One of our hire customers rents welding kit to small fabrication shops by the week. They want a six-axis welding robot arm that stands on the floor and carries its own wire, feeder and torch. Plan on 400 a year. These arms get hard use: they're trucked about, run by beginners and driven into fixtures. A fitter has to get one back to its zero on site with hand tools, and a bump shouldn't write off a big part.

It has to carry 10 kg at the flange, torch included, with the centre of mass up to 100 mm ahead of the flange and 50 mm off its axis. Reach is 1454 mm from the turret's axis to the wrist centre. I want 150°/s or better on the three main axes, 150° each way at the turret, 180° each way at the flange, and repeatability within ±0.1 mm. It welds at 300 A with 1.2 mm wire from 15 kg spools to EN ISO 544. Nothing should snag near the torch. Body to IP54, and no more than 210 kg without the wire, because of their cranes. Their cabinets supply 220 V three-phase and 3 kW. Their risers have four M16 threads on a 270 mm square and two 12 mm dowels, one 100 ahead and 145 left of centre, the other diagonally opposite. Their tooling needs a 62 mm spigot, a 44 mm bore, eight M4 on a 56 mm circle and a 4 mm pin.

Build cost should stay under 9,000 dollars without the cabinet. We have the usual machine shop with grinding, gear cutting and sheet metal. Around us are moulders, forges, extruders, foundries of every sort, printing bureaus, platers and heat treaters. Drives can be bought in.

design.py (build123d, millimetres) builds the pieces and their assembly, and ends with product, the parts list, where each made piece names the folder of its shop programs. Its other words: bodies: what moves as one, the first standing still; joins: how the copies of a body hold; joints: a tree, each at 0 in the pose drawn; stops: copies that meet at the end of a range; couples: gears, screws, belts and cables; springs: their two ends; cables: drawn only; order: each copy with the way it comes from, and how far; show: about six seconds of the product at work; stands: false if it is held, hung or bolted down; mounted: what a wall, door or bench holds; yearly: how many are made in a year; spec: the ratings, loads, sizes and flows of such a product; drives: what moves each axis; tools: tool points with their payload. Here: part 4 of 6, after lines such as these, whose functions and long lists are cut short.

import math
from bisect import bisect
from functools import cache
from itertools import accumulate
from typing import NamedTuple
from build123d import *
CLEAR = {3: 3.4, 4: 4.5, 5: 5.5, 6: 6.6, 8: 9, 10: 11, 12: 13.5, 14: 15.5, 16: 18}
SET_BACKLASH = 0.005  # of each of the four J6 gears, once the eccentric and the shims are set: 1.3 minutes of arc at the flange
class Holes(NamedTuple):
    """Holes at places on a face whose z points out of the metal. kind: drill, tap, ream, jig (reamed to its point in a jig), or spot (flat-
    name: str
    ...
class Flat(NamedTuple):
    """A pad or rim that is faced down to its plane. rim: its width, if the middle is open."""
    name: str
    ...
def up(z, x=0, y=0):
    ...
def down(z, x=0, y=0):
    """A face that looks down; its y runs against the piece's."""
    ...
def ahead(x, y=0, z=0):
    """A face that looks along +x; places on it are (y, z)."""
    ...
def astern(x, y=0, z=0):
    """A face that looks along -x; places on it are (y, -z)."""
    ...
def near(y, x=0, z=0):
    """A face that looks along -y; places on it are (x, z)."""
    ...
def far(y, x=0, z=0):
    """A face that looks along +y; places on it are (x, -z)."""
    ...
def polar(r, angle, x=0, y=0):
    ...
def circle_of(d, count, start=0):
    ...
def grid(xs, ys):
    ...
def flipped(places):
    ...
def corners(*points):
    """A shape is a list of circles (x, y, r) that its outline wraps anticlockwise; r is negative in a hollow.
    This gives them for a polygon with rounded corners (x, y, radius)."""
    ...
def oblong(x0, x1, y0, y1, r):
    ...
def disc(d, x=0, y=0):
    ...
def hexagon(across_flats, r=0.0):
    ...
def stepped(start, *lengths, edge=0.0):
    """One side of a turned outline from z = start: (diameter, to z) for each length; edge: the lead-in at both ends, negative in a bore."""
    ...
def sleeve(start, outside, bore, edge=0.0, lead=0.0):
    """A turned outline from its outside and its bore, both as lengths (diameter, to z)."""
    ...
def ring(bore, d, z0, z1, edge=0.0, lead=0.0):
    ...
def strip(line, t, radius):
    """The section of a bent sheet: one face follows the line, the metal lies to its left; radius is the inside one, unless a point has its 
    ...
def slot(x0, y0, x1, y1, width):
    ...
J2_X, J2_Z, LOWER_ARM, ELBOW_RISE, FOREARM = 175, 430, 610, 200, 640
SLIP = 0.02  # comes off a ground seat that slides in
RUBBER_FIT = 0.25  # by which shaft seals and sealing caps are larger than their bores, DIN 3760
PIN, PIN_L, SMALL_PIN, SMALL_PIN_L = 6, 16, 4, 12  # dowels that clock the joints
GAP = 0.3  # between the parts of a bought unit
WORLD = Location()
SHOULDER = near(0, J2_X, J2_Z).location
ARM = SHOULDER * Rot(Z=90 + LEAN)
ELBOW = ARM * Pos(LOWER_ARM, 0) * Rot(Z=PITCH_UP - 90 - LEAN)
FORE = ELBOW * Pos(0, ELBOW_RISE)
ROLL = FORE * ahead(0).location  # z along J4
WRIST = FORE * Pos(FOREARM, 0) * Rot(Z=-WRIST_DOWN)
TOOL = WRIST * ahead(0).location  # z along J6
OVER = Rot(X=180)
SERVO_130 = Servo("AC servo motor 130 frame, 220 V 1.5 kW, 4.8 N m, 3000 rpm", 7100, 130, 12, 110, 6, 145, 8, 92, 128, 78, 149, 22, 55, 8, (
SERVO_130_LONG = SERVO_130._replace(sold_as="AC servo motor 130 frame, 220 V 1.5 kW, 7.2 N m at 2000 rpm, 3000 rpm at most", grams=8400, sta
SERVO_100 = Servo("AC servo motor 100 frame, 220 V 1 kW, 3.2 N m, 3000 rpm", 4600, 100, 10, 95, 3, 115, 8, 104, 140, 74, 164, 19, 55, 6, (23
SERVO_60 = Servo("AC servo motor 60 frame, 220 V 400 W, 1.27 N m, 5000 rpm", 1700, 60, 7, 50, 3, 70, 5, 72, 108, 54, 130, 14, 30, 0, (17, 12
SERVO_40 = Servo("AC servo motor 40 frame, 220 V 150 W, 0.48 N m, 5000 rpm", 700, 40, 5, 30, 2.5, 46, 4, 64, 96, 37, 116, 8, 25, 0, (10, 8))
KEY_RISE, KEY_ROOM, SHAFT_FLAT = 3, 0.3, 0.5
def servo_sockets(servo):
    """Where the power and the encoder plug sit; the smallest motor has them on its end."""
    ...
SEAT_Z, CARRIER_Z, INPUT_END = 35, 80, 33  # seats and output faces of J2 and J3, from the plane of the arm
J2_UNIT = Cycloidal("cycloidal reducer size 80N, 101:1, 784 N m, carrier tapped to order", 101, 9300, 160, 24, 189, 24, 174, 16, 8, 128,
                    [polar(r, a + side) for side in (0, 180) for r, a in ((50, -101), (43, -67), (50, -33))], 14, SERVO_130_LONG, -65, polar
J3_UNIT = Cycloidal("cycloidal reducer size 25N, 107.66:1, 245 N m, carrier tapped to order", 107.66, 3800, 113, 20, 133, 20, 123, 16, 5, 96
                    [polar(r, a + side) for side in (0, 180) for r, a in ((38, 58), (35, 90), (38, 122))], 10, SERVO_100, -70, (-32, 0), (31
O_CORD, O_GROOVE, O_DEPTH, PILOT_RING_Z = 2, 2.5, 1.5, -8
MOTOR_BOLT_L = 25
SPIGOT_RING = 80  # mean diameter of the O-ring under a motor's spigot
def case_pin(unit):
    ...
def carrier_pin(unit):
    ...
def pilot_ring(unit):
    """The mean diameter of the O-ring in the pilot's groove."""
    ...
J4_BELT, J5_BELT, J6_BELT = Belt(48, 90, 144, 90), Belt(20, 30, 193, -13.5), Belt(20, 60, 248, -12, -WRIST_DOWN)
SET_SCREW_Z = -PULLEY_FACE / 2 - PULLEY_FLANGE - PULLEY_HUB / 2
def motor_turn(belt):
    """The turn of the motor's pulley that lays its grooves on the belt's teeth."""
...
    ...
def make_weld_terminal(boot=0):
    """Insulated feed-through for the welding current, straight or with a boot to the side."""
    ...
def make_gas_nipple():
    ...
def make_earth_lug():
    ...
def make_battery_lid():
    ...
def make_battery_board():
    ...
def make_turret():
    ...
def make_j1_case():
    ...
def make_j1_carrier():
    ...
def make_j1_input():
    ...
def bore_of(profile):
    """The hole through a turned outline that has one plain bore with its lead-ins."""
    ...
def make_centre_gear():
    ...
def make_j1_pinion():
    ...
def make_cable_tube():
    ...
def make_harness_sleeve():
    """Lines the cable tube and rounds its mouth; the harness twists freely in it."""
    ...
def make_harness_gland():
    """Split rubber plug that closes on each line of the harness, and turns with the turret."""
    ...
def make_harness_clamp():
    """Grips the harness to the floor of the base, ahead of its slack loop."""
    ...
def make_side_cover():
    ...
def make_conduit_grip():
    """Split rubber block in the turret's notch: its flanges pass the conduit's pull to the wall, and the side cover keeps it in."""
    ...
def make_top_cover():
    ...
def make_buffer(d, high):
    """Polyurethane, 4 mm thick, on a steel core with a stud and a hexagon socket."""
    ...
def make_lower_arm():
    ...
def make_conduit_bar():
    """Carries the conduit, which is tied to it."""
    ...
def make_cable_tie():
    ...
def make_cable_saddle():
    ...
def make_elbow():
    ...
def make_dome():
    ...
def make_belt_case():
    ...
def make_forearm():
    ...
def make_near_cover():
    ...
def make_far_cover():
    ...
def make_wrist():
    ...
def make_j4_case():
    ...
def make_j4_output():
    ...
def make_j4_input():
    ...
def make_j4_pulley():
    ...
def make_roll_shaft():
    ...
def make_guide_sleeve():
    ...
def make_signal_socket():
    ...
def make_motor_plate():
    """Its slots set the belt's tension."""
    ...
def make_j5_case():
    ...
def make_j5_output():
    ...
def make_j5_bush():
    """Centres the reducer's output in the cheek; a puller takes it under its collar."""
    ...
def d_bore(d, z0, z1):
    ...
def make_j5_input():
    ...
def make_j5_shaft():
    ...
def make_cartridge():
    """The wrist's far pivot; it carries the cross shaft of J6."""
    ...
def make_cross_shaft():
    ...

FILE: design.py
def make_bevel_gear(teeth, mate, bore, hub, back, phase=0.0):
    """Straight bevel gear with its apex at the origin and a flat in its bore."""
    cone, far_end = math.atan2(teeth, mate), J6_MODULE * math.hypot(teeth, mate) / 2
    toe, virtual = 1 - BEVEL_FACE / far_end, teeth / math.cos(cone)
    heel = lambda h, along=far_end: (along * math.sin(cone) + h * math.cos(cone), h * math.sin(cone) - along * math.cos(cone))
    side = [polar(r, a, -J6_MODULE * virtual / 2) for r, a in tooth_side(J6_MODULE, virtual, SET_BACKLASH * J6_MODULE)]
    side[0] = (side[0][0] - 0.3, side[0][1])
    section = [Vector(heel(h)[0], w, heel(h)[1]) for h, w in side + flipped(side)[::-1]]
    tooth = Solid.make_loft([Wire.make_polygon([p * k for p in section]) for k in (1, toe)], ruled=True)
    (r0, z0), (r1, z1) = ([c * k for c in heel(-1.25 * J6_MODULE)] for k in (toe - 0.02, 1.02))
    with BuildPart() as wheel:
        revolve(turned([(0, z0), (r0, z0), (r1, z1), (max(r1 - 1.5, hub / 2 + 0.3), z1 - 1.5), (hub / 2, z1 - 1.5), (hub / 2, -back), (0, -back)]), Axis.Z)
        add([Rot(Z=360 * (k + phase) / teeth) * tooth for k in range(teeth)])
        add([d_bore(bore, -back, 0), spun([(0, -back), (bore / 2 + 0.4, -back), (bore / 2 - 0.6, 1 - back), (0, 1 - back)])], mode=Mode.SUBTRACT)
    return wheel.part


def make_side_shaft():
    with BuildPart() as shaft:
        revolve(turned(SIDE_JOURNALS + [(0, J6_GEAR_X)]), Axis.Z)
        extrude(gear(J6_MODULE, J6_PINION, J6_GEAR_X, SET_BACKLASH), amount=SIDE_END - J6_GEAR_X)
        machine(SIDE_FLAT_CUT)
    return shaft.part


def make_eccentric():
    with BuildPart() as eccentric:
        revolve(turned(ring(0, ECCENTRIC_D - SLIP, SIDE_BEARINGS_X[0], ECCENTRIC_END, 0.4)), Axis.Z)
        add(spun(sleeve(SIDE_BEARINGS_X[0], ECCENTRIC_BORES, [(0, ECCENTRIC_END)], -0.3), up(0, ECCENTRICITY)), mode=Mode.SUBTRACT)
        machine(*TOMMY_HOLES)
    return eccentric.part


def make_j6_gear():
    with BuildPart() as wheel:
        extrude(gear(J6_MODULE, J6_WHEEL, J6_GEAR_X, SET_BACKLASH), amount=J6_GEAR_W)
        extrude(sketch(disc(2 * J6_GEAR[2][0]), up(J6_GEAR_X)), amount=J6_BEARING_X - J6_GEAR_X)
        revolve(turned(bore_of(J6_GEAR)), Axis.Z, mode=Mode.SUBTRACT)
        add(crate(0, J6_KEYWAY_TO, -J6_KEY[0] / 2, J6_KEY[0] / 2, J6_GEAR_X, J6_BEARING_X), mode=Mode.SUBTRACT)
    return wheel.part


def make_key():
    with BuildPart() as key:
        extrude(sketch(J6_KEYWAY.shape), amount=J6_KEY[1])
    return key.part


def make_tool_flange():
    with BuildPart() as flange:
        revolve(turned(TOOL_FLANGE), Axis.Z)
        machine(FLANGE_TAPS, FLANGE_PIN, J6_KEYWAY)
    return flange.part


def make_flange_nut():
    with BuildPart() as nut:
        revolve(turned(FLANGE_NUT), Axis.Z)
        machine(FLANGE_NUT_HOLES)
    return nut.part


def make_wrist_cap():
    with BuildPart() as cap:
        extrude(sketch(HEAD), amount=CAP_T)
        machine(*CAP_BORES, CAP_PILOT, CAP_SPOTS, CAP_HOLES, CAP_ZERO, CAP_FLUTES)
    return cap.part


def make_sealing_cap():
    with BuildPart() as cap:
        revolve(turned(sleeve(0, [(BEVEL_BORES[0].d + RUBBER_FIT, 7)], [(BEVEL_BORES[0].d - 3, 5.5), (0, 7)], 0.4)), Axis.Z)
    return cap.part


# ---------------------------------------------------------------- torch
def make_insulator():
    with BuildPart() as insulator:
        revolve(turned(INSULATOR), Axis.Z)
        machine(INSULATOR_SPOTS, INSULATOR_HOLES, INSULATOR_TAPS, INSULATOR_PIN, MOUNT_PIN)
    return insulator.part


def make_torch_mount():
    with BuildPart() as mount:
        revolve(turned(MOUNT), Axis.Z)
        machine(MOUNT_SPOTS, MOUNT_HOLES, MOUNT_PIN_HOLE, MOUNT_FLAT, MOUNT_TAPS, MOUNT_PINS, TORCH_SLEEVE_TAP)
    return mount.part


def make_torch_sleeve():
    with BuildPart() as cover:
        revolve(turned(TORCH_SLEEVE), Axis.Z)
        machine(TORCH_SLEEVE_SLOT, TORCH_SLEEVE_SPOT, TORCH_SLEEVE_HOLE)
    return cover.part


def make_torch_bracket():
    with BuildPart() as bracket:
        extrude(sketch(TORCH_BRACKET), amount=BRACKET_W)
        machine(*BRACKET_SPOTS, *BRACKET_HOLES, *BRACKET_PINS)
    return bracket.part


def make_shock_sensor():
    with BuildPart() as sensor:
        revolve(turned(sleeve(SENSOR_Z, [(46, 207), (44, 209), (46, 225), (34, 228), (NUT_THREAD, SENSOR_END)], [(LINER_D, SENSOR_END)], 1)), Axis.Z)
        extrude(sketch(oblong(15, 29, 203, 223, 3), near(0)), amount=9, both=True)  # switch housing
        extrude(sketch(oblong(SENSOR_FLAT_X, -14, SENSOR_Z + 0.5, 216, 1), near(0)), amount=BRACKET_W / 2, both=True)  # pad of the bracket
        machine(Flat("bracket seat", SENSOR_TAPS.face, oblong(-12, 12, -226, -192, 0), 2), SENSOR_TAPS, SENSOR_PINS, SENSOR_END_PIN, Holes("lead socket", far(9), [(22, -213)], 8, 4, "spot"))
        machine(Holes("sunk screw heads", far(NUT_THREAD / 2), grid((-7, 7), (-235,)), 4, 3, "spot"))
    return sensor.part


def make_sensor_liner():
    with BuildPart() as liner:
        revolve(turned(sleeve(SENSOR_Z, [(LINER_D, SLEEVE_Z + 3)], [(CORE_D, SLEEVE_Z), (SLEEVE_D, SLEEVE_Z + 3)])), Axis.Z)
    return liner.part


def make_sensor_core():
    """Takes the cable end's stud behind, and the neck's conductor in its contact socket."""
    with BuildPart() as core:
        revolve(turned(sleeve(SENSOR_Z, [(CORE_D, SLEEVE_Z)], [(CABLE_STUD, SENSOR_Z + 14), (NECK_BORE, NECK_RING_FLOOR), (CONDUCTOR_D, SLEEVE_Z)], lead=0.5)), Axis.Z)
    return core.part


def make_cable_end():
    with BuildPart() as end:
        revolve(turned(sleeve(MOUNT_Z + 4, [(CORE_D, SENSOR_Z), (CABLE_STUD, SENSOR_Z + 12)], [(NECK_BORE, SENSOR_Z + 12)])), Axis.Z)
    return end.part


def make_cable_sheath():
    with BuildPart() as sheath:
        revolve(turned(ring(0, 21, MOUNT_Z, SENSOR_Z, 0.4)), Axis.Z)
        extrude(sketch(hexagon(24), up(175)), amount=13)
        extrude(sketch(disc(10, 14, 181), near(0)), amount=7, both=True)  # eye of its clamp
        extrude(sketch(disc(4, 15, 181), near(0)), amount=12, both=True, mode=Mode.SUBTRACT)
        revolve(turned(sleeve(MOUNT_Z, [(NECK_BORE, MOUNT_Z + 4), (CORE_D, SENSOR_Z)], [(0, SENSOR_Z)])), Axis.Z, mode=Mode.SUBTRACT)
    return sheath.part


def make_coupling_nut():
    with BuildPart() as nut:
        revolve(turned(COUPLING_NUT), Axis.Z)
        extrude(sketch(hexagon(NUT_FLATS, 1), up(NUT_Z)), amount=NUT_END - NUT_Z, mode=Mode.INTERSECT)
    return nut.part


def make_torch_body():
    with BuildPart() as torch:
        revolve(turned(TORCH_BODY), Axis.Z)
        machine(BODY_PIN, NOSE_PIN)
    return torch.part


def make_neck_clamp():
    with BuildPart() as clamp:
        extrude(sketch(NECK_CLAMP), amount=CLAMP_L)
        machine(NECK_CLAMP_BORE, NECK_CLAMP_SEAT, NECK_CLAMP_PIN, NECK_CLAMP_TAPS, NECK_CLAMP_HOLES)
        extrude(sketch(oblong(-25, 0, -CLAMP_SLIT / 2, CLAMP_SLIT / 2, 0)), amount=CLAMP_L, mode=Mode.SUBTRACT)
    return clamp.part

def neck_tube(bore, d, start, *holes):
    with BuildPart() as tube:
        with BuildLine():
            FilletPolyline((0, 0, start), (0, 0, NECK_CORNER), NECK_END.position, radius=NECK_R)
        with BuildSketch(up(start)):
            Circle(d / 2)
            Circle(bore / 2, mode=Mode.SUBTRACT)
        sweep()
        if holes:
            machine(*holes)
    return tube.part


def make_neck():
    """The outer tube, which carries no current."""
    return neck_tube(SLEEVE_D, NECK_D, NECK_Z, NECK_PIN)


def make_neck_sleeve():
    return neck_tube(CONDUCTOR_D, SLEEVE_D, SLEEVE_Z)


def make_neck_conductor():
    return neck_tube(NECK_BORE, CONDUCTOR_D, CONDUCTOR_Z, NECK_TAP)


def make_diffuser():
    with BuildPart() as diffuser:
        revolve(turned(sleeve(-10, [(8, 0), (CONDUCTOR_D, NOZZLE_SEAT[1]), (9, 44)], [(4, 36), (6, 44)], 0.4)), Axis.Z)
        add([rod(1.5, -6, 6, face) for face in (ahead(0, 0, 20), near(0, 0, 24))], mode=Mode.SUBTRACT)  # gas holes
    return diffuser.part


def make_nozzle_insulator():
    """Screws onto the diffuser; its flange lies between the neck and the nozzle."""
    with BuildPart() as insulator:
        revolve(turned(sleeve(0, [(17, NOZZLE_SEAT[0]), (NOZZLE_THREAD, NOZZLE_SEAT[1])], [(CONDUCTOR_D, NOZZLE_SEAT[1])], 0.3)), Axis.Z)
    return insulator.part


def make_contact_tip():
    with BuildPart() as tip:
        revolve(turned([(0.7, -7), (3, -7), (3, 0), (4, 0), (4, 20), (2.5, 28), (0.7, 28)]), Axis.Z)
    return tip.part


def make_nozzle():
    with BuildPart() as nozzle:
        revolve(turned([*stepped(NOZZLE_SEAT[0], (16, 38), (15, 39.5), (16, 41)), (7.25, NOZZLE_L), (6, NOZZLE_L), (NOZZLE_THREAD / 2, 41), (NOZZLE_THREAD / 2, NOZZLE_SEAT[0])]), Axis.Z)
    return nozzle.part


# ---------------------------------------------------------------- wire feeder
def make_feeder_bracket():
    t, outer = BRACKET_T, GUSSET_Z + BRACKET_T
    with BuildPart() as bracket:
        extrude(sketch(GUSSET, up(GUSSET_Z)), amount=t)
        extrude(sketch(strip([(BRACKET_TOP, FLANGE_END), (BRACKET_TOP, outer), (GUSSET_TOP - 0.5, outer)], t, t), ahead(GUSSET[0][0])), amount=GUSSET[-1][0] - GUSSET[0][0])
        extrude(sketch(strip([(FEEDER_SEAT, FLANGE_END), (FEEDER_SEAT, outer), (GUSSET_FRONT - 0.5, outer)], t, t), near(GUSSET[5][1])), amount=GUSSET[5][1] - GUSSET[4][1])
        for x in FEEDER_BOLTS:  # the feeder slides here to set the torch cable's slack
            extrude(sketch(slot(x - 6, 0, x + 6, 0, BUSH_D + 0.5), far(BRACKET_TOP)), amount=-t, mode=Mode.SUBTRACT)
        machine(Holes("screw holes", FEEDER_TAPS.face.offset(t), FEEDER_TAPS.at, CLEAR[6], t, through=True))
    return bracket.part


def make_feeder_pad():
    """With the bushes on its bolts it is a second barrier between the welding current and the arm."""
    with BuildPart() as pad:
        extrude(sketch(FEEDER_PAD), amount=FEEDER_PAD_T)
        holes_in_sheet(FEEDER_PAD_T, (CLEAR[10], DRIVE_TAPS.at))
        machine(FEEDER_PAD_HOLES)
    return pad.part


@cache
def make_feeder_bush():
    with BuildPart() as bush:
        revolve(turned(sleeve(0.2 - BRACKET_T, [(BUSH_D, 0), (28, BUSH_FLANGE)], [(10.5, BUSH_FLANGE)], 0.4)), Axis.Z)
    return bush.part


def make_wall_bush(stud):
    """Carries a fitting through the end wall of the case to the live drive."""
    with BuildPart() as bush:
        revolve(turned(sleeve(-CASE_T - GUIDE_GAP, [(stud + 8, 0), (stud + 14, WALL_BUSH_FLANGE)], [(stud + 0.3, WALL_BUSH_FLANGE)], 0.4)), Axis.Z)
    return bush.part


def make_control_socket():
    with BuildPart() as connector:
        revolve(turned(sleeve(-12, [(RELIEF_STUD, 0), (24, 14)], [(0, 14)], 1)), Axis.Z)
    return connector.part


def make_feeder_tray():
    t, top = CASE_T, CASE_TOP - 2 * CASE_T - 0.5
    with BuildPart() as tray:
        extrude(sketch(strip([(CASE_REAR, top), (CASE_REAR, CASE_FLOOR), (CASE_FRONT, CASE_FLOOR), (CASE_FRONT, top)], t, t)), amount=CASE_HALF - 2 * t - 0.5, both=True)
        add(crate(CASE_REAR, CASE_FRONT, CASE_FLOOR, CASE_FLOOR + 3 * t, -CASE_HALF, DOOR_LIP + 2 * t + 0.5), mode=Mode.SUBTRACT)  # relief of the door's lip
        extrude(sketch(strip([(LIP_TOP, CASE_HALF), (CASE_FLOOR, CASE_HALF), (CASE_FLOOR, DOOR_LIP), (LIP_TOP, DOOR_LIP)], t, t), ahead(CASE_MIDDLE)), amount=HOOD_HALF - 4 * t, both=True)
        for face, holes in ((ahead(CASE_REAR + t), ((RELIEF_STUD + 8.5, [(ELBOW_RISE, 0)]), (RELIEF_STUD + 0.5, [CONTROL_AT]), (NIPPLE_STUD + 0.5, [GAS_AT]),
                                                    (CLEAR[4], [TIE_ROD_AT, *((GAS_AT[0] + y, GAS_AT[1]) for y, _ in VALVE_TAPS.at)]))),
                            (ahead(CASE_FRONT), ((OUTLET_STUD + 8.5, [(ELBOW_RISE, 0)]), (TERMINAL_STUD + 0.5, [TERMINAL_AT]), (CLEAR[4], [TIE_ROD_AT]))),
                            (near(CASE_FLOOR), ((CLEAR[10], DRIVE_TAPS.at), (LEADS_HOLE, [LEADS_AT]))),
                            *((up(z, CASE_MIDDLE), ((d, HOOD_HOLES.at),)) for z, d in ((CASE_HALF, CLEAR[3]), (DOOR_LIP + t, CLINCH_HOLE)))):
            machine(*(Holes("holes", face, places, d, t, through=True) for d, places in holes))
    return tray.part


def make_tie_rod():
    with BuildPart() as tie_rod:
        revolve(turned(TIE_ROD), Axis.Z)
        machine(*TIE_ROD_TAPS)
    return tie_rod.part


def louvre(x, y, z):
    """The wedge of a louvre that opens downward."""
    l, w, h = LOUVRE_L / 2, LOUVRE_W / 2, LOUVRE_H
    return prism(corners((-w, 0, 0), (w, 0, 0), (-w, h, 0)), -l, l, ahead(x, y, z)) & prism(corners((-l, 0, 0), (l, 0, 0), (l - h, h, 0), (h - l, h, 0)), -w, w, near(y, x, z))


@cache
def make_feeder_hood():
    """One side with half of the roof; the far one is the door."""
    t, side = CASE_T, CASE_HALF - CASE_T
    with BuildPart() as hood:
        extrude(sketch(strip([(CASE_TOP, 0.5), (CASE_TOP, side), (CASE_FLOOR + 2 * t + 0.5, side)], t, t), ahead(0)), amount=HOOD_HALF, both=True)
        add([louvre(x, y, side) for x, y in LOUVRES])
        add([louvre(x, y, side - t) for x, y in LOUVRES], mode=Mode.SUBTRACT)
        machine(HOOD_HOLES, HINGE_HOLES)
    return hood.part


@cache
def make_hinge_leaf(side):
    """side: -1 for the fixed leaf, which has the outer knuckles and the pin; 1 for the door's."""
    knuckle = [(0, HINGE_RISE, 4), *sorted(((side * 1.7, 1.5, 1), (side * 6, 1.5, 1)))]
    with BuildPart() as leaf:
        extrude(sketch(oblong(-14, 14, *sorted((side * 0.5, side * 18)), 1)), amount=3)
        for x0, x1 in ((-14, -10), (10, 14)) if side < 0 else ((-9.7, -6), (6, 9.7)):
            add(prism(knuckle, x0, x1, ahead(0)))
        add(rod(4 + GAP * (side > 0), -11, 11, ahead(0, 0, HINGE_RISE)), mode=Mode.ADD if side < 0 else Mode.SUBTRACT)
        machine(Holes("screw holes", up(3), [(x, y) for x, y in HINGE_SCREWS if y * side > 0], CLEAR[3], 3, through=True))
    return leaf.part


def make_drive_foot():
    with BuildPart() as foot:
        add(crate(-227, -86, CASE_FLOOR + CASE_T, CASE_FLOOR + CASE_T + DRIVE_FOOT, -13, 13))
        machine(DRIVE_TAPS)
    return foot.part


def make_wire_drive():
    """Four-roll drive with its gear motor."""
    floor, rear, front, line = CASE_FLOOR + CASE_T + DRIVE_FOOT, CASE_REAR + CASE_T + GUIDE_GAP, CASE_FRONT - CASE_T - GUIDE_GAP, ahead(0, ELBOW_RISE)
    with BuildPart() as drive:
        add(crate(-206, -108, floor, floor + 5, -13, 13))
        extrude(sketch(oblong(rear + 1, front - 5, floor + 1, 240, 12), up(6)), amount=10)
        add([rod(GUIDE_D, rear, -186, line), rod(GUIDE_D, -76, front, line), rod(8, -186, -76, line)])  # wire guides
        for x in (CASE_MIDDLE - 30, CASE_MIDDLE + 30):
            add([rod(30, -7, 6, up(0, x, ELBOW_RISE + y)) for y in (-15.5, 15.5)])  # feed and pressure rolls
            add(spun(sleeve(232, [(8, 246), (20, 266)], [(0, 266)], 1), far(0, 2 * x - CASE_MIDDLE, 8)))  # pressure knob
        extrude(sketch(disc(76, CASE_MIDDLE, 180), up(16)), amount=42)  # worm gear
        add(spun(sleeve(-224, [(34, -208), (46, CASE_MIDDLE)], [(0, CASE_MIDDLE)], 1), ahead(0, 160, 37)))  # motor and encoder
        add([rod(2, rear, front, line), rod(RELIEF_STUD, rear, rear + 16, line), rod(OUTLET_STUD, front - 16, front, line)], mode=Mode.SUBTRACT)
    return drive.part


@cache
def make_relief():
    """Tapered strain relief of the wire conduit; the wire enters by a bell mouth."""
    with BuildPart() as relief:
        revolve(turned([(1, 9 - STUD_L), (2, 4 - STUD_L), (5.5, -STUD_L), (RELIEF_STUD / 2, -STUD_L), (RELIEF_STUD / 2, 0), (13, 0), (13, 10), (11.5, 12), (6.5, RELIEF_L), (1, RELIEF_L)]), Axis.Z)
    return relief.part


def make_wire_outlet():
    with BuildPart() as outlet:
        revolve(turned([(1, -STUD_L), (OUTLET_STUD / 2, -STUD_L), (OUTLET_STUD / 2, 0), (7.5, 0), (7.5, 14), (5.5, 36), (1, 36)]), Axis.Z)
    return outlet.part


def make_gas_valve():
    with BuildPart() as valve:
        extrude(sketch(oblong(-11, 11, -11, 11, 2)), amount=34)
        revolve(turned(ring(0, 8, 34, 44, 0.5)), Axis.Z)
        add(rod(24, 10, 42, ahead(0, 0, 20)))  # coil
        extrude(sketch(VALVE_FOOT), amount=VALVE_TAPS.depth)
        machine(VALVE_TAPS)
        revolve(turned(sleeve(0, [(NIPPLE_STUD, 13), (4, 44)], [(0, 44)])), Axis.Z, mode=Mode.SUBTRACT)
    return valve.part


# ---------------------------------------------------------------- spool
def make_spool_bracket():
    t = BRACKET_T
    with BuildPart() as bracket:
        extrude(sketch(SPOOL_BRACKET), amount=t)
        extrude(sketch(strip([(MAST_TOP, t - MAST_FLANGE), (MAST_TOP, t), (MAST_BEND - 0.5, t)], t, MAST_RADIUS), ahead(MAST_X[0])), amount=MAST_X[1] - MAST_X[0])
        holes_in_sheet(t, (CLEAR[8], grid(SPOOL_PADS, SPOOL_BOLT_Z) + [(SPOOL_X + x, SPOOL_Z + y) for x, y in SPINDLE_TAPS.at]))
        machine(Holes("relief hole", far(MAST_TOP), [RELIEF_AT], RELIEF_STUD + 0.5, t, through=True))
    return bracket.part


def make_spindle():
    with BuildPart() as spindle:
        revolve(turned(SPINDLE), Axis.Z)
        machine(*SPINDLE_FLATS)
    return spindle.part


def make_spindle_flange():
    with BuildPart() as flange:
        revolve(turned(SPINDLE_DISC), Axis.Z)
        machine(SPINDLE_TAPS, SPINDLE_SEAT)
    return flange.part


def make_spool_hub():
    with BuildPart() as hub:
        revolve(turned(SPOOL_HUB), Axis.Z)
        machine(HUB_PIN)
    return hub.part


def make_hub_nut():
    with BuildPart() as nut:
        revolve(turned(HUB_NUT), Axis.Z)
        machine(HUB_NUT_HOLES)
    return nut.part


def make_spool():
    with BuildPart() as spool:
        revolve(turned(sleeve(SPOOL_START, [(SPOOL_D, SPOOL_START + 5), (SPOOL_D - 24, SPOOL_END - 5), (SPOOL_D, SPOOL_END)], [(SPOOL_BORE, SPOOL_END)], 1.5)), Axis.Z)
        machine(SPOOL_DRIVE_HOLE)
    return spool.part


def make_drag_spring():
    with BuildPart() as spring:
        revolve(turned(ring(SPRING_D - 2 * SPRING_WIRE, SPRING_D, 0, SPRING_L)), Axis.Z)
    return spring.part


def make_guard():
    with BuildPart() as guard:
        revolve(sketch(strip(GUARD_SIDE, GUARD_T, 4), near(0)), Axis.Z)
        machine(GUARD_HOLE)
    return guard.part


# ---------------------------------------------------------------- where the pieces go
def on(frame, holes, lift=0.0):
    return [frame * holes.face.location * Pos(x, y, lift) for x, y in holes.at]


def in_groove(frame, groove):
    return frame * groove.face.location * Pos(0, 0, O_CORD / 2 - groove.depth)


def motor_screws(frame, servo):
    return [frame * Pos(x, y, -servo.flange) * OVER for x, y in circle_of(servo.bolt_circle, 4, 45)]


def set_screw(pulley, bore):
    return pulley * ahead(bore / 2 - SHAFT_FLAT + 5, 0, SET_SCREW_Z).location


CONNECTORS, LID, SIDE = CONNECTOR_FACE.location, LID_TAPS.face.location, SIDE_FACE.location
EARTH_STUDS = [CONNECTORS * Pos(*EARTH_TAP.at[0]) * OVER, on(WORLD, BASE_EARTH_SPOT, -BASE_EARTH_SPOT.depth)[0] * Rot(Z=90)]
ARM_EARTH = on(ARM, SADDLE_TAPS, BAR_T)[0] * Rot(Z=-90)
CONDUIT_GRIP = SIDE * Pos(*NOTCH_AT) * Rot(Z=NOTCH_ANGLE)
BATTERY_BOARD = LID * Pos(0, 0, -STANDOFF) * OVER
J1_INPUT = Rot(Z=90)
J1_PINION = Pos(0, J1_MOTOR_Y, J1_INPUT_Z - 1) * J1_INPUT
J2_CASE, J2_CARRIER, J3_CASE, J3_CARRIER = (frame * Pos(0, 0, SEAT_Z) for frame in (SHOULDER, ARM, ELBOW, ARM * Pos(LOWER_ARM, 0)))
DOME_AT, BELT_CASE_AT = ELBOW * Pos(0, 0, DOME_Z), ELBOW * J4_REAR.location
NEAR_COVER, FAR_COVER = FORE * Pos(0, 0, BEAM_OUT), FORE * down(-BEAM_OUT).location
J5_AXIS, CARTRIDGE_AT, FLANGE = FORE * Pos(FOREARM, 0), WRIST * down(EAR_OUT).location, TOOL * Rot(Z=90)
SIDE_SHAFT_AT = WRIST * ahead(0, 0, SIDE_SHAFT_Z).location * Rot(Z=90)
CAP_AT, NECK_CLAMP_AT, TIP = TOOL * Pos(0, 0, HEAD_FRONT), TOOL * Pos(0, 0, BODY_END), TOOL * NECK_END
TERMINAL = ELBOW * ahead(CASE_FRONT, *TERMINAL_AT).location * Rot(Z=BOOT_TURN)
FEEDER_INLET, FEEDER_OUTLET = ELBOW * astern(CASE_REAR, ELBOW_RISE).location, ELBOW * ahead(CASE_FRONT, ELBOW_RISE).location
BRACKET_AT, ECCENTRIC_AT = WRIST * Pos(0, 0, -BRACKET_W / 2), WRIST * ahead(0, -ECCENTRICITY, SIDE_SHAFT_Z).location
J4_MOTOR_AT = ROLL * Pos(0, J4_MOTOR_Z, BARREL_REAR + J4_PLATE)
J5_MOTOR_AT, J6_MOTOR_AT = FORE * Pos(*J5_MOTOR, PLATE_Z), FORE * Pos(*J6_MOTOR, -PLATE_Z)
MOTORS = {  # size, where the stator stands, where the rotor does, the link that carries it, and the pieces' name and copy
    "J1": (SERVO_130, J1_MOTOR_FACE.location * OVER, J1_MOTOR_FACE.location * J1_INPUT * OVER, "turret", "Servo 130", 1),
    "J2": (SERVO_130_LONG, *[J2_CASE * Pos(0, 0, J2_UNIT.motor_z) * Rot(Z=180)] * 2, "turret", "Servo 130 long", 1),
    "J3": (SERVO_100, *[J3_CASE * Pos(0, 0, J3_UNIT.motor_z)] * 2, "elbow", "Servo 100", 1),
    "J4": (SERVO_60, J4_MOTOR_AT * Rot(Y=180), J4_MOTOR_AT * motor_turn(J4_BELT) * OVER, "elbow", "Servo 60", 1),
    "J5": (SERVO_40, J5_MOTOR_AT, J5_MOTOR_AT * motor_turn(J5_BELT), "forearm", "Servo 40", 1),
    "J6": (SERVO_40, J6_MOTOR_AT * OVER, J6_MOTOR_AT * motor_turn(J6_BELT) * OVER, "forearm", "Servo 40", 2)}
STATOR, ROTOR = ({axis: motor[k] for axis, motor in MOTORS.items()} for k in (1, 2))
SOCKETS = {axis: [motor[1] * face.location for face in servo_sockets(motor[0])] for axis, motor in MOTORS.items()}
J4_PULLEY = ROTOR["J4"] * Pos(0, 0, BARREL_REAR + J4_PLATE - J4_BELT_Z)
J5_PULLEY, J6_PULLEY = J5_AXIS * Pos(0, 0, BELT_Z) * OVER, CARTRIDGE_AT * Pos(0, 0, CROSS_PULLEY_Z) * OVER
PLATES = [STATOR["J5"], STATOR["J6"] * Rot(Z=180)]
HOODS = [FEEDER, FEEDER * Rot(Y=180)]
HINGES = [FEEDER * far(CASE_TOP, x).location for x in HINGES_X]
TIE_ROD_PLACE, VALVE_AT = (ELBOW * ahead(CASE_REAR + CASE_T, *place).location for place in (TIE_ROD_AT, GAS_AT))


def seated(frame, holes):
    return on(frame, holes, -holes.depth)


def clocking(frame, holes):
    """The places of diamond pins, each with its x pointing away from the pilot's axis or the round dowel."""
    return [place * Rot(Z=math.degrees(math.atan2(y, x))) for place, (x, y) in zip(seated(frame, holes), holes.at)]


DOWELS = {  # each size: its diameter and length, and for each piece that it is pressed into, where it stands
    "Joint dowel": (PIN, PIN_L, {"J1 carrier": clocking(WORLD, J1_CARRIER_PIN), "J1 case": clocking(WORLD, J1_CASE_PIN), "J2 case": clocking(J2_CASE, case_pin(J2_UNIT)), "J2 carrier": clocking(J2_CARRIER, carrier_pin(J2_UNIT)),
                                 "J3 case": clocking(J3_CASE, case_pin(J3_UNIT)), "J3 carrier": clocking(J3_CARRIER, carrier_pin(J3_UNIT))}),
    "Dowel": (SMALL_PIN, SMALL_PIN_L, {"J4 case": clocking(ROLL, J4_CASE_PIN), "Roll shaft": clocking(ROLL, ROLL_REAR_PIN)}),
    "Flange dowel": (SMALL_PIN, SMALL_PIN_L, {"Roll shaft": seated(ROLL, ROOT_PIN), "Tool flange": on(FLANGE, FLANGE_PIN, -7), "Insulator": seated(FLANGE, MOUNT_PIN)}),
    "Torch dowel": (TORCH_PIN, TORCH_PIN_L, {"Torch bracket": [seated(BRACKET_AT, pair)[0] for pair in BRACKET_PINS]}),
    "Torch diamond pin": (TORCH_PIN, TORCH_PIN_L, {"Torch bracket": [clocking(BRACKET_AT, pair)[1] for pair in BRACKET_PINS], "Torch body": clocking(TOOL, BODY_PIN)}),
    "Neck pin": (TORCH_PIN, NECK_PIN_L, {"Neck clamp": on(NECK_CLAMP_AT, NECK_CLAMP_PIN, 0.1 - NECK_PIN_L)}),
    "Drive pin": (PIN, PIN_L, {"Spool hub": on(SPOOL, HUB_PIN, -DRIVE_PIN_DEPTH)})}
DIAMOND_PINS = ("Joint dowel", "Dowel", "Torch diamond pin")

PLACES = {
    **{name: [place for places in hosts.values() for place in places] for name, (*_, hosts) in DOWELS.items()},
    "Earth lug": EARTH_STUDS + [ARM_EARTH],
    "Earth lock washer": [place * Pos(0, 0, LUG_T) for place in EARTH_STUDS],
    "Earth nut": [place * Pos(0, 0, LUG_T + LOCK_WASHER_T) for place in EARTH_STUDS],
    "Gas nipple": [CONNECTORS * Pos(*place, CONNECTOR_T) for place in GAS_INLETS] + [ELBOW * astern(CASE_REAR, *GAS_AT).location],
    "Nipple nut": [CONNECTORS * Pos(*place) * OVER for place in GAS_INLETS],
    "Panel nut": [CONNECTORS * Pos(*WELD_INLET) * OVER, TERMINAL * Pos(0, 0, -CASE_T) * OVER, MAST * far(MAST_TOP - BRACKET_T).location * Pos(*RELIEF_AT) * OVER,
                  ELBOW * ahead(CASE_REAR + CASE_T, *CONTROL_AT).location],
    "Standoff": [LID * Pos(*place, -STANDOFF) for place in BOARD_SCREWS],
    "Connector block": [Pos(*TURRET_BLOCK, TUB_FLOOR), DOME_AT * DOME_BLOCK.location],
    "Motor O-ring": [in_groove(WORLD, J1_MOTOR_SEAT[1]), in_groove(WORLD, J2_MOTOR_SEAT[1]), in_groove(ELBOW, J3_MOTOR_SEAT[1])],
    **{f"Servo 40 {part}": [where["J5"], where["J6"]] for part, where in (("stator", STATOR), ("brake", STATOR), ("encoder", STATOR), ("rotor", ROTOR))},
    "Power plug": [SOCKETS[axis][0] for axis in ("J1", "J2", "J3")],

    "Signal plug": [SOCKETS[axis][1] for axis in ("J1", "J2", "J3", "J4")],
    "Wrist power plug": [SOCKETS[axis][0] for axis in ("J5", "J6")],
    "Small plug": [SOCKETS[axis][1] for axis in ("J5", "J6")],
    **{f"{axis} arm washer": on(ARM, spots, -spots.depth) for axis, spots in zip(("J2", "J3"), ARM_BOLT_SPOTS)},
    "Conduit bar": [ARM * Pos(*place, SADDLE_Z) for place in SADDLES],
    "Cable tie": [ARM * Pos(*place, SADDLE_Z) for place in SADDLES],
    "Cable saddle": [ARM * Pos(*place, CLAMP_Z) for place in CLAMPS],
    "Stop sleeve": on(ELBOW, STUD_TAPS),
    "J4 motor nut": [place * Pos(0, 0, -SERVO_60.flange - J4_PLATE) * OVER for place in motor_screws(STATOR["J4"], SERVO_60)],
    "Signal socket": on(BELT_CASE_AT, SOCKET_TAPS),
    "Motor plate": PLATES,
    "Forearm washer": on(ROLL, ROLL_TAPS, ROOT_PLATE - ROLL_END),
    "J5 output washer": on(FORE, J5_SCREW_HOLES),
    "Wrist motor pulley": [ROTOR[axis] * Pos(0, 0, BELT_Z - PLATE_Z) for axis in ("J5", "J6")],
    **{f"Cross bearing {part}": [CARTRIDGE_AT * Pos(0, 0, z) for z in CROSS_BEARINGS_Z] for part in ("inner", "outer")},
    **{f"Side bearing {part}": [SIDE_SHAFT_AT * Pos(0, 0, z) for z in SIDE_BEARINGS_X] for part in ("inner", "outer")},
    "Feeder hood": HOODS,
    "Hinge": HINGES,
    "Door leaf": HINGES,
    "Clinch nut": [place * OVER for hood, holes, under in ((HOODS[0], HOOD_HOLES, 1), (HOODS[0], HINGE_HOLES, 1), (HOODS[1], HOOD_HOLES, 2), (HOODS[1], HINGE_HOLES, 1)) for place in on(hood, holes, -under * CASE_T)],
    "Feeder bush": on(ELBOW, DRIVE_TAPS, CASE_T + FEEDER_PAD_T + BRACKET_T),
    "Feeder washer": on(ELBOW, DRIVE_TAPS, CASE_T + FEEDER_PAD_T + BRACKET_T + BUSH_FLANGE),
    "Strain relief": [FEEDER_INLET * Pos(0, 0, WALL_BUSH_FLANGE), MAST * far(MAST_TOP).location * Pos(*RELIEF_AT)],
    "Large washer": [SPOOL * Pos(0, 0, z) for z in (SPRING_END, GUARD_Z - WASHER_T, GUARD_Z + GUARD_T)],
    "Spindle nut": [SPOOL * Pos(0, 0, z + WASHER_T) for z in (SPRING_END, GUARD_Z + GUARD_T)]}

CAP, BUTTON, GRUB = "ISO4762", "ISO7380", "ISO4026"
# Cap screws are class 12.9. All screws and nuts but those of covers and spool get threadlocker, the grease plugs thread sealant,
# and the covers, the carriers' faces, the wrist cap and the cartridge a film of flange sealant; none of these is drawn or listed as a join
SCREWS = {
    "Floor screw": (BUTTON, 4, 8, on(WORLD, FLOOR_TAPS, COVER_T)),
    "Connector plate screw": (CAP, 5, 10, on(WORLD, CONNECTOR_TAPS, CONNECTOR_T)),
    "Socket screw": (CAP, 4, 8, on(CONNECTORS, HAN_TAPS, 4)),
    "Earth screw": (CAP, 6, 12, on(CONNECTORS, EARTH_TAP)),
    "Base earth screw": (CAP, 6, 20, on(WORLD, BASE_EARTH_TAP)),
    "Harness clamp screw": (BUTTON, 4, 10, on(WORLD, HARNESS_CLAMP_TAPS, COVER_T)),
    "Lid screw": (BUTTON, 4, 8, on(WORLD, LID_TAPS, COVER_T)),
    "Standoff screw": (BUTTON, 3, 5, [LID * Pos(*place, COVER_T) for place in BOARD_SCREWS]),
    "Board screw": (BUTTON, 3, 5, [BATTERY_BOARD * Pos(*place, BOARD_T) for place in BOARD_SCREWS]),
    "J1 carrier bolt": (CAP, 8, 30, on(WORLD, J1_CARRIER_TAPS, DECK_T)),
    "Cable tube screw": (CAP, 4, 12, on(WORLD, J1_TUBE_TAPS, TUBE_FLANGE)),
    "Centre gear screw": (CAP, 5, 20, on(J1_INPUT, J1_INPUT_TAPS, CENTRE_GEAR_W)),
    "Pinion set screw": (GRUB, 6, 6, on(J1_PINION, PINION_TAP)),
    "J1 case bolt": (CAP, 8, 40, on(WORLD, J1_CASE_TAPS, J1_CASE_Z - J1_FLANGE_Z)),
    "J1 stop screw": (CAP, 12, 16, on(WORLD, J1_STOP_TAPS)),
    "J1 grease plug": (GRUB, 10, 10, on(WORLD, J1_GREASE_TAPS)),
    "Base grease plug": (GRUB, 10, 10, on(WORLD, J1_INLET_TAP, -0.5)),
    "J1 motor bolt": (CAP, 8, MOTOR_BOLT_L, motor_screws(STATOR["J1"], SERVO_130)),
    "Turret block screw": (CAP, 4, 12, on(WORLD, TURRET_BLOCK_TAPS._replace(face=up(TUB_FLOOR, *TURRET_BLOCK)), BLOCK_FOOT)),
    "Side cover screw": (BUTTON, 4, 8, on(WORLD, SIDE_TAPS, COVER_T)),
    "Top cover screw": (CAP, 4, 8, on(WORLD, TOP_TAPS, COVER_T)),
    "J2 case bolt": (CAP, 8, 40, on(WORLD, J2_CASE_SEAT[1], J2_UNIT.flange_t)),
    "J2 motor bolt": (CAP, 8, MOTOR_BOLT_L, motor_screws(STATOR["J2"], SERVO_130_LONG)),
    "Input gear screw": (CAP, 6, 60, [frame * Pos(0, 0, INPUT_END) for frame in (J2_CASE, J3_CASE)]),
    "J2 arm bolt": (CAP, 14, 45, on(ARM, ARM_BOLT_SPOTS[0], ARM_WASHERS["J2"][2] - ARM_BOLT_SPOTS[0].depth)),
    "J3 arm bolt": (CAP, 10, 40, on(ARM, ARM_BOLT_SPOTS[1], ARM_WASHERS["J3"][2] - ARM_BOLT_SPOTS[1].depth)),
    "Grease plug": (GRUB, 10, 10, on(ARM, GREASE_TAPS)),
    "Small grease plug": (GRUB, 8, 8, on(WORLD, J2_OUTLET[1]) + on(ELBOW, J3_OUTLET[1], -0.5) + on(WRIST, WRIST_INLET)),
    "Wrist outlet plug": (GRUB, 6, 6, on(WRIST, WRIST_OUTLET[1], -1.5)),
    "Eccentric screw": (GRUB, 4, 12, on(WRIST, ECCENTRIC_TAP, 12 - ECCENTRIC_WALL)),
    "Conduit bar screw": (CAP, 6, 12, [ARM_EARTH * Pos(0, 0, LUG_T)] + on(ARM, SADDLE_TAPS, BAR_T)[1:]),
    "Saddle screw": (CAP, 5, 10, on(ARM, CLAMP_TAPS, SADDLE_T)),
    "J3 case bolt": (CAP, J3_UNIT.bolt, 35, on(ELBOW, J3_CASE_SEAT[1], J3_UNIT.flange_t)),
    "J3 motor bolt": (CAP, 8, MOTOR_BOLT_L, motor_screws(STATOR["J3"], SERVO_100)),
    "J3 stop bolt": (CAP, 12, 40, on(ELBOW, STUD_TAPS, STUD_SLEEVE[2])),
    "J4 case screw": (CAP, 4, 16, on(ELBOW, J4_CASE_TAPS, BARREL_REAR - J4_FLANGE_Z)),
    "J4 motor screw": (CAP, 5, 20, motor_screws(STATOR["J4"], SERVO_60)),
    "J4 pulley screw": (CAP, 3, 20, on(ROLL, J4_PULLEY_HOLES)),
    "Pulley set screw": (GRUB, 4, 5, [set_screw(J4_PULLEY, SERVO_60.shaft)] + [set_screw(place, J5_SHAFT) for place in (*PLACES["Wrist motor pulley"], J5_PULLEY, J6_PULLEY)]),
    "Belt case screw": (CAP, 4, 35, on(ELBOW, BELT_CASE_TAPS, BELT_CASE_SEAT_Z)),
    "Sleeve screw": (BUTTON, 3, 8, on(BELT_CASE_AT, SLEEVE_TAPS, SLEEVE_FLANGE)),
    "Dome block screw": (CAP, 4, 10, on(DOME_AT, DOME_BLOCK_TAPS, BLOCK_FOOT)),
    "Dome screw": (CAP, 4, 16, on(ELBOW, DOME_TAPS, DOME_SEAT_Z)),
    "Roll shaft screw": (CAP, 6, 20, on(ROLL, J4_OUTPUT_TAPS, ROLL_FLANGE_Z - J4_OUTPUT_Z)),
    "Forearm screw": (CAP, 6, 20, on(ROLL, ROLL_TAPS, ROOT_PLATE - ROLL_END + WASHERS[6][2])),
    "J5 motor screw": (CAP, 4, 10, motor_screws(STATOR["J5"], SERVO_40)),
    "J6 motor screw": (CAP, 4, 10, motor_screws(STATOR["J6"], SERVO_40)),
    "J5 plate screw": (CAP, 4, 12, on(FORE, NEAR_BEAM[3], PLATE_T)),
    "J6 plate screw": (CAP, 4, 12, on(FORE, FAR_BEAM[3], PLATE_T)),
    "Near cover screw": (CAP, 4, 12, on(FORE, NEAR_BEAM[1], COVER_SEAT_Z)),
    "Far cover screw": (CAP, 4, 12, on(FORE, FAR_BEAM[1], COVER_SEAT_Z)),
    "J5 output screw": (CAP, 4, 12, on(FORE, J5_SCREW_HOLES, WASHERS[4][2])),
    "J5 case screw": (CAP, 3, 16, on(WRIST, CUP_TAPS, J5_FLANGE_Z - CUP_SEAT)),
    "Cartridge screw": (CAP, 3, 12, on(WRIST, CARTRIDGE_TAPS, CARTRIDGE_SEAT)),
    "Wrist cap screw": (CAP, 5, 16, on(WRIST, CAP_TAPS, CAP_SEAT)),
    "Insulator screw": (CAP, 4, 12, on(FLANGE, INSULATOR_HOLES)),
    "Mount screw": (CAP, 4, 16, on(TOOL, MOUNT_HOLES)),
    "Torch bracket screw": (CAP, 5, 14, on(TOOL, MOUNT_TAPS, BRACKET_HOLES[0].depth)),
    "Sensor screw": (CAP, 5, 14, on(TOOL, SENSOR_TAPS, BRACKET_HOLES[1].depth)),
    "Torch sleeve screw": (BUTTON, 4, 8, on(TOOL, TORCH_SLEEVE_TAP, TORCH_SLEEVE_HOLE.depth)),
    "Neck clamp screw": (CAP, 3, 12, on(NECK_CLAMP_AT, NECK_CLAMP_HOLES)),
    "Feeder bracket screw": (CAP, 6, 16, on(ELBOW, FEEDER_TAPS, BRACKET_T)),
    "Feeder bolt": (CAP, 10, 35, [place * Pos(0, 0, 2) for place in PLACES["Feeder washer"]]),
    "Hood screw": (BUTTON, 3, 6, on(HOODS[0], HOOD_HOLES, CASE_T)),
    "Tie rod screw": (BUTTON, 4, 10, [place for taps in TIE_ROD_TAPS for place in on(TIE_ROD_PLACE, taps, CASE_T)]),
    "Valve screw": (BUTTON, 4, 8, on(VALVE_AT, VALVE_TAPS, CASE_T)),
    "Door screw": (BUTTON, 3, 6, on(HOODS[1], HOOD_HOLES)),
    "Hinge screw": (BUTTON, 3, 8, [place for hood in HOODS for place in on(hood, HINGE_HOLES, 3)]),
    "Spool bracket bolt": (CAP, 8, 16, on(WORLD, SPOOL_TAPS, BRACKET_T)),
    "Spindle screw": (BUTTON, 8, 16, on(SPOOL, SPINDLE_TAPS, BRACKET_T))}
PLACES |= {name: places for name, (*_, places) in SCREWS.items()}


def screw(name):
    return make_screw(*SCREWS[name][:3])


def dowel(name):
    d, length, _ = DOWELS[name]
    return make_diamond_pin(d, length) if name in DIAMOND_PINS else make_ring(0, d, length)


if __name__ == "__main__":
    assembly = Compound(children=[
        WORLD * make_base(),  # Base-1
        FLOOR_TAPS.face.location * make_floor_plate(),  # Floor plate-1
        CONNECTORS * make_connector_plate(),  # Connector plate-1
        CONNECTORS * Pos(HAN_X[0], HAN_Y, CONNECTOR_T) * make_base_socket(True),  # Base socket-1
        CONNECTORS * Pos(HAN_X[1], HAN_Y, CONNECTOR_T) * make_base_socket(False),  # Base signal socket-1
        CONNECTORS * Pos(*WELD_INLET, CONNECTOR_T) * make_weld_terminal(),  # Weld inlet-1
        *[place * make_gas_nipple() for place in PLACES["Gas nipple"]],  # Gas nipple
        *[place * make_nut(NIPPLE_STUD, 18, 6) for place in PLACES["Nipple nut"]],  # Nipple nut
        *[place * make_nut(TERMINAL_STUD, 24, 8) for place in PLACES["Panel nut"]],  # Panel nut
        *[place * make_earth_lug() for place in PLACES["Earth lug"]],  # Earth lug
        *[place * make_ring(6.1, 11.8, LOCK_WASHER_T) for place in PLACES["Earth lock washer"]],  # Earth lock washer
        *[place * make_nut(6, 10, 5.2) for place in PLACES["Earth nut"]],  # Earth nut
        Pos(*STOP_PIN_AT) * make_stop_pin(),  # J1 stop pin-1
        Pos(*STOP_PIN_AT, J1_BUFFER_Z) * make_ring(J1_BUFFER[0] - J1_BUFFER_TIGHT, *J1_BUFFER[1:]),  # J1 buffer-1
        in_groove(WORLD, J1_GREASE_GROOVE) * make_o_ring(J1_GREASE_GROOVE.d),  # Grease O-ring-1
        WORLD * make_harness_clamp(),  # Harness clamp-1
        LID * make_battery_lid(),  # Battery lid-1
        *[place * make_nut(3, 5.5, STANDOFF) for place in PLACES["Standoff"]],  # Standoff
        BATTERY_BOARD * make_battery_board(),  # Battery board-1
        WORLD * make_j1_carrier(),  # J1 carrier-1
        WORLD * make_j1_case(),  # J1 case-1
        J1_INPUT * make_j1_input(),  # J1 input-1
        J1_INPUT * Pos(0, 0, J1_INPUT_Z) * make_centre_gear(),  # Centre gear-1
        J1_PINION * make_j1_pinion(),  # J1 pinion-1
        Pos(0, 0, DECK_Z) * make_cable_tube(),  # Cable tube-1
        in_groove(WORLD, TUBE_GROOVE) * make_o_ring(TUBE_GROOVE.d),  # Tube O-ring-1
        WORLD * make_harness_sleeve(),  # Harness sleeve-1
        Pos(0, 0, GEAR_ROOM_Z + J1_SEAL_SEAT.depth - J1_SEAL[2]) * make_seal(J1_SEAL),  # J1 seal-1
        in_groove(WORLD, J1_CASE_GROOVE) * make_o_ring(J1_CASE_GROOVE.d),  # J1 O-ring-1
        WORLD * make_turret(),  # Turret-1
        WORLD * make_harness_gland(),  # Harness gland-1
        SIDE * make_side_cover(),  # Side cover-1
        SIDE * Pos(*GROMMET_AT, COVER_T) * make_grommet(GROMMET_HOLE, WELD_CABLE_D, COVER_T, 32),  # Side grommet-1
        CONDUIT_GRIP * make_conduit_grip(),  # Conduit grip-1
        *[place * make_ring(*WASHERS[6]) for place in PLACES["Forearm washer"]],  # Forearm washer
        *[place * make_ring(*WASHERS[4]) for place in PLACES["J5 output washer"]],  # J5 output washer
        SIDE * Pos(*BLANK_AT, COVER_T) * make_grommet(BLANK_HOLE, 0, COVER_T, 21),  # Blanking plug-1
        Pos(0, 0, TOP_Z) * make_top_cover(),  # Top cover-1
        *[place * make_connector_block() for place in PLACES["Connector block"]],  # Connector block
        on(ARM, J2_BUFFER_TAP)[0] * make_buffer(*J2_BUFFER),  # J2 buffer-1
        *[place * make_o_ring(SPIGOT_RING) for place in PLACES["Motor O-ring"]],  # Motor O-ring
        STATOR["J1"] * make_stator(SERVO_130),  # Servo 130 stator-1
        ROTOR["J1"] * make_rotor(SERVO_130),  # Servo 130 rotor-1
        STATOR["J1"] * make_brake(SERVO_130),  # Servo 130 brake-1
        STATOR["J1"] * make_encoder(SERVO_130),  # Servo 130 encoder-1
        STATOR["J2"] * make_stator(SERVO_130_LONG),  # Servo 130 long stator-1
        ROTOR["J2"] * make_rotor(SERVO_130_LONG),  # Servo 130 long rotor-1
        STATOR["J2"] * make_brake(SERVO_130_LONG),  # Servo 130 long brake-1
        STATOR["J2"] * make_encoder(SERVO_130_LONG),  # Servo 130 long encoder-1
        *[place * make_plug(23) for place in PLACES["Power plug"]],  # Power plug
        *[place * make_plug(12) for place in PLACES["Signal plug"]],  # Signal plug
        SOCKETS["J4"][0] * make_plug(17),  # J4 power plug-1
        *[place * make_plug(10) for place in PLACES["Wrist power plug"]],  # Wrist power plug
        *[place * make_plug(8) for place in PLACES["Small plug"]],  # Small plug
        J2_CASE * make_cycloidal_case(J2_UNIT),  # J2 case-1
        J2_CARRIER * make_cycloidal_carrier(J2_UNIT),  # J2 carrier-1
        J2_CASE * Rot(Z=180) * make_input_gear(J2_UNIT),  # J2 input gear-1
        in_groove(ARM, ARM_GROOVES[0]) * make_o_ring(ARM_GROOVES[0].d),  # J2 O-ring-1
        J2_CASE * Pos(0, 0, PILOT_RING_Z) * make_o_ring(pilot_ring(J2_UNIT)),  # J2 case O-ring-1
        J3_CASE * Pos(0, 0, PILOT_RING_Z) * make_o_ring(pilot_ring(J3_UNIT)),  # J3 case O-ring-1
        *[place * make_ring(*ARM_WASHERS["J2"]) for place in PLACES["J2 arm washer"]],  # J2 arm washer
        *[place * make_ring(*ARM_WASHERS["J3"]) for place in PLACES["J3 arm washer"]],  # J3 arm washer
        ARM * make_lower_arm(),  # Lower arm-1
        *[place * make_conduit_bar() for place in PLACES["Conduit bar"]],  # Conduit bar
        *[place * make_cable_tie() for place in PLACES["Cable tie"]],  # Cable tie
        *[place * make_cable_saddle() for place in PLACES["Cable saddle"]],  # Cable saddle
        in_groove(ARM, ARM_GROOVES[1]) * make_o_ring(ARM_GROOVES[1].d),  # J3 O-ring-1
        J3_CARRIER * make_cycloidal_carrier(J3_UNIT),  # J3 carrier-1
        J3_CASE * make_cycloidal_case(J3_UNIT),  # J3 case-1
        J3_CASE * make_input_gear(J3_UNIT),  # J3 input gear-1
        STATOR["J3"] * make_stator(SERVO_100),  # Servo 100 stator-1
        ROTOR["J3"] * make_rotor(SERVO_100),  # Servo 100 rotor-1
        STATOR["J3"] * make_brake(SERVO_100),  # Servo 100 brake-1
        STATOR["J3"] * make_encoder(SERVO_100),  # Servo 100 encoder-1
        ELBOW * make_elbow(),  # Elbow-1
        *[place * make_ring(*STUD_SLEEVE) for place in PLACES["Stop sleeve"]],  # Stop sleeve

        ELBOW * down(-STRUT_HALF, *STRUT_OUTLET[:2]).location * make_elbow_grommet(),  # Elbow grommet-1
        DOME_AT * make_dome(),  # Dome-1
        DOME_AT * SNOUT_MOUTH.location * make_ring(CONDUIT_D, MOUTH_D + 0.6, MOUTH_L),  # Conduit grommet-1
        BELT_CASE_AT * make_belt_case(),  # Belt case-1
        *[place * make_signal_socket() for place in PLACES["Signal socket"]],  # Signal socket
        BELT_CASE_AT * Pos(0, 0, BELT_CASE_H) * make_guide_sleeve(),  # Guide sleeve-1
        ROLL * make_j4_case(),  # J4 case-1
        ROLL * make_j4_output(),  # J4 output-1
        ROLL * make_j4_input(),  # J4 input-1
        ROLL * make_j4_pulley(),  # J4 pulley-1
        J4_PULLEY * make_pulley(J4_BELT.small, SERVO_60.shaft),  # J4 motor pulley-1
        ROLL * Pos(0, J4_MOTOR_Z, J4_BELT_Z) * Rot(Z=J4_BELT.heading) * make_belt(J4_BELT),  # J4 belt-1
        STATOR["J4"] * make_stator(SERVO_60),  # Servo 60 stator-1
        ROTOR["J4"] * make_rotor(SERVO_60),  # Servo 60 rotor-1
        STATOR["J4"] * make_brake(SERVO_60),  # Servo 60 brake-1
        STATOR["J4"] * make_encoder(SERVO_60),  # Servo 60 encoder-1
        *[place * make_nut(5, 8, 4.7) for place in PLACES["J4 motor nut"]],  # J4 motor nut
        ROLL * make_roll_shaft(),  # Roll shaft-1
        ROLL * Pos(*ROLL_ACCESS.at[0], J4_BEARING_X) * make_ring(LEAD_BUNDLE, ROLL_ACCESS.d + RUBBER_FIT, 20),  # Lead sleeve-1
        ROLL * Pos(0, 0, J4_BEARING_X) * make_bearing_ring(J4_BEARING, False),  # J4 bearing inner-1
        ROLL * Pos(0, 0, J4_BEARING_X) * make_bearing_ring(J4_BEARING, True),  # J4 bearing outer-1
        ROLL * Pos(0, 0, BARREL_FRONT - 0.8 - J4_SEAL[2]) * make_seal(J4_SEAL),  # J4 seal-1
        FORE * make_forearm(),  # Forearm-1
        NEAR_COVER * make_near_cover(),  # Near cover-1
        FAR_COVER * make_far_cover(),  # Far cover-1
        *[place * make_motor_plate() for place in PLACES["Motor plate"]],  # Motor plate
        *[place * make_stator(SERVO_40) for place in PLACES["Servo 40 stator"]],  # Servo 40 stator
        *[place * make_rotor(SERVO_40) for place in PLACES["Servo 40 rotor"]],  # Servo 40 rotor
        *[place * make_brake(SERVO_40) for place in PLACES["Servo 40 brake"]],  # Servo 40 brake
        *[place * make_encoder(SERVO_40) for place in PLACES["Servo 40 encoder"]],  # Servo 40 encoder
        *[place * make_pulley(J5_BELT.small, SERVO_40.shaft) for place in PLACES["Wrist motor pulley"]],  # Wrist motor pulley
        FORE * Pos(*J5_MOTOR, BELT_Z) * Rot(Z=J5_BELT.heading) * make_belt(J5_BELT),  # J5 belt-1
        FORE * Pos(*J6_MOTOR, -BELT_Z) * Rot(Z=J6_BELT.heading) * make_belt(J6_BELT),  # J6 belt-1
        J5_PULLEY * make_pulley(J5_BELT.large, J5_SHAFT),  # J5 pulley-1
        J6_PULLEY * make_pulley(J6_BELT.large, CROSS_BEARING[0], PULLEY_RECESS),  # J6 pulley-1
        J5_AXIS * make_j5_output(),  # J5 output-1
        J5_AXIS * make_j5_input(),  # J5 input-1
        J5_AXIS * make_j5_shaft(),  # J5 shaft-1
        WRIST * make_j5_case(),  # J5 case-1
        J5_AXIS * make_j5_bush(),  # J5 bush-1
        clocking(J5_AXIS, J5_OUTPUT_PIN)[0] * Pos(0, 0, PIN_L) * OVER * make_pull_dowel(),  # Pull dowel-1
        *[place * dowel("Joint dowel") for place in PLACES["Joint dowel"]],  # Joint dowel
        *[place * dowel("Dowel") for place in PLACES["Dowel"]],  # Dowel
        *[place * dowel("Flange dowel") for place in PLACES["Flange dowel"]],  # Flange dowel
        *[place * dowel("Torch dowel") for place in PLACES["Torch dowel"]],  # Torch dowel
        *[place * dowel("Torch diamond pin") for place in PLACES["Torch diamond pin"]],  # Torch diamond pin
        *[place * dowel("Neck pin") for place in PLACES["Neck pin"]],  # Neck pin
        WRIST * make_wrist(),  # Wrist-1
        CARTRIDGE_AT * make_cartridge(),  # Cartridge-1
        CARTRIDGE_AT * Pos(0, 0, J5_BEARING_Z) * make_bearing_ring(J5_BEARING, False),  # J5 bearing inner-1
        CARTRIDGE_AT * Pos(0, 0, J5_BEARING_Z) * make_bearing_ring(J5_BEARING, True),  # J5 bearing outer-1
        *[place * make_bearing_ring(CROSS_BEARING, False) for place in PLACES["Cross bearing inner"]],  # Cross bearing inner
        *[place * make_bearing_ring(CROSS_BEARING, True) for place in PLACES["Cross bearing outer"]],  # Cross bearing outer
        CARTRIDGE_AT * make_cross_shaft(),  # Cross shaft-1
        CARTRIDGE_AT * Pos(0, 0, CROSS_SEAL_Z) * make_seal(CROSS_SEAL),  # Cross seal-1
        WRIST * Pos(0, 0, SIDE_SHAFT_Z) * make_bevel_gear(BEVEL_PINION, BEVEL_WHEEL, PINION_BORE, 10.4, SIDE_SHAFT_Z - EAR_OUT + CROSS_BEARINGS_Z[0] - SHIM_T),  # Bevel pinion-1
        CARTRIDGE_AT * Pos(0, 0, CROSS_BEARINGS_Z[0] - SHIM_T) * make_ring(PINION_BORE + 0.1, 10, SHIM_T),  # Pinion shim-1
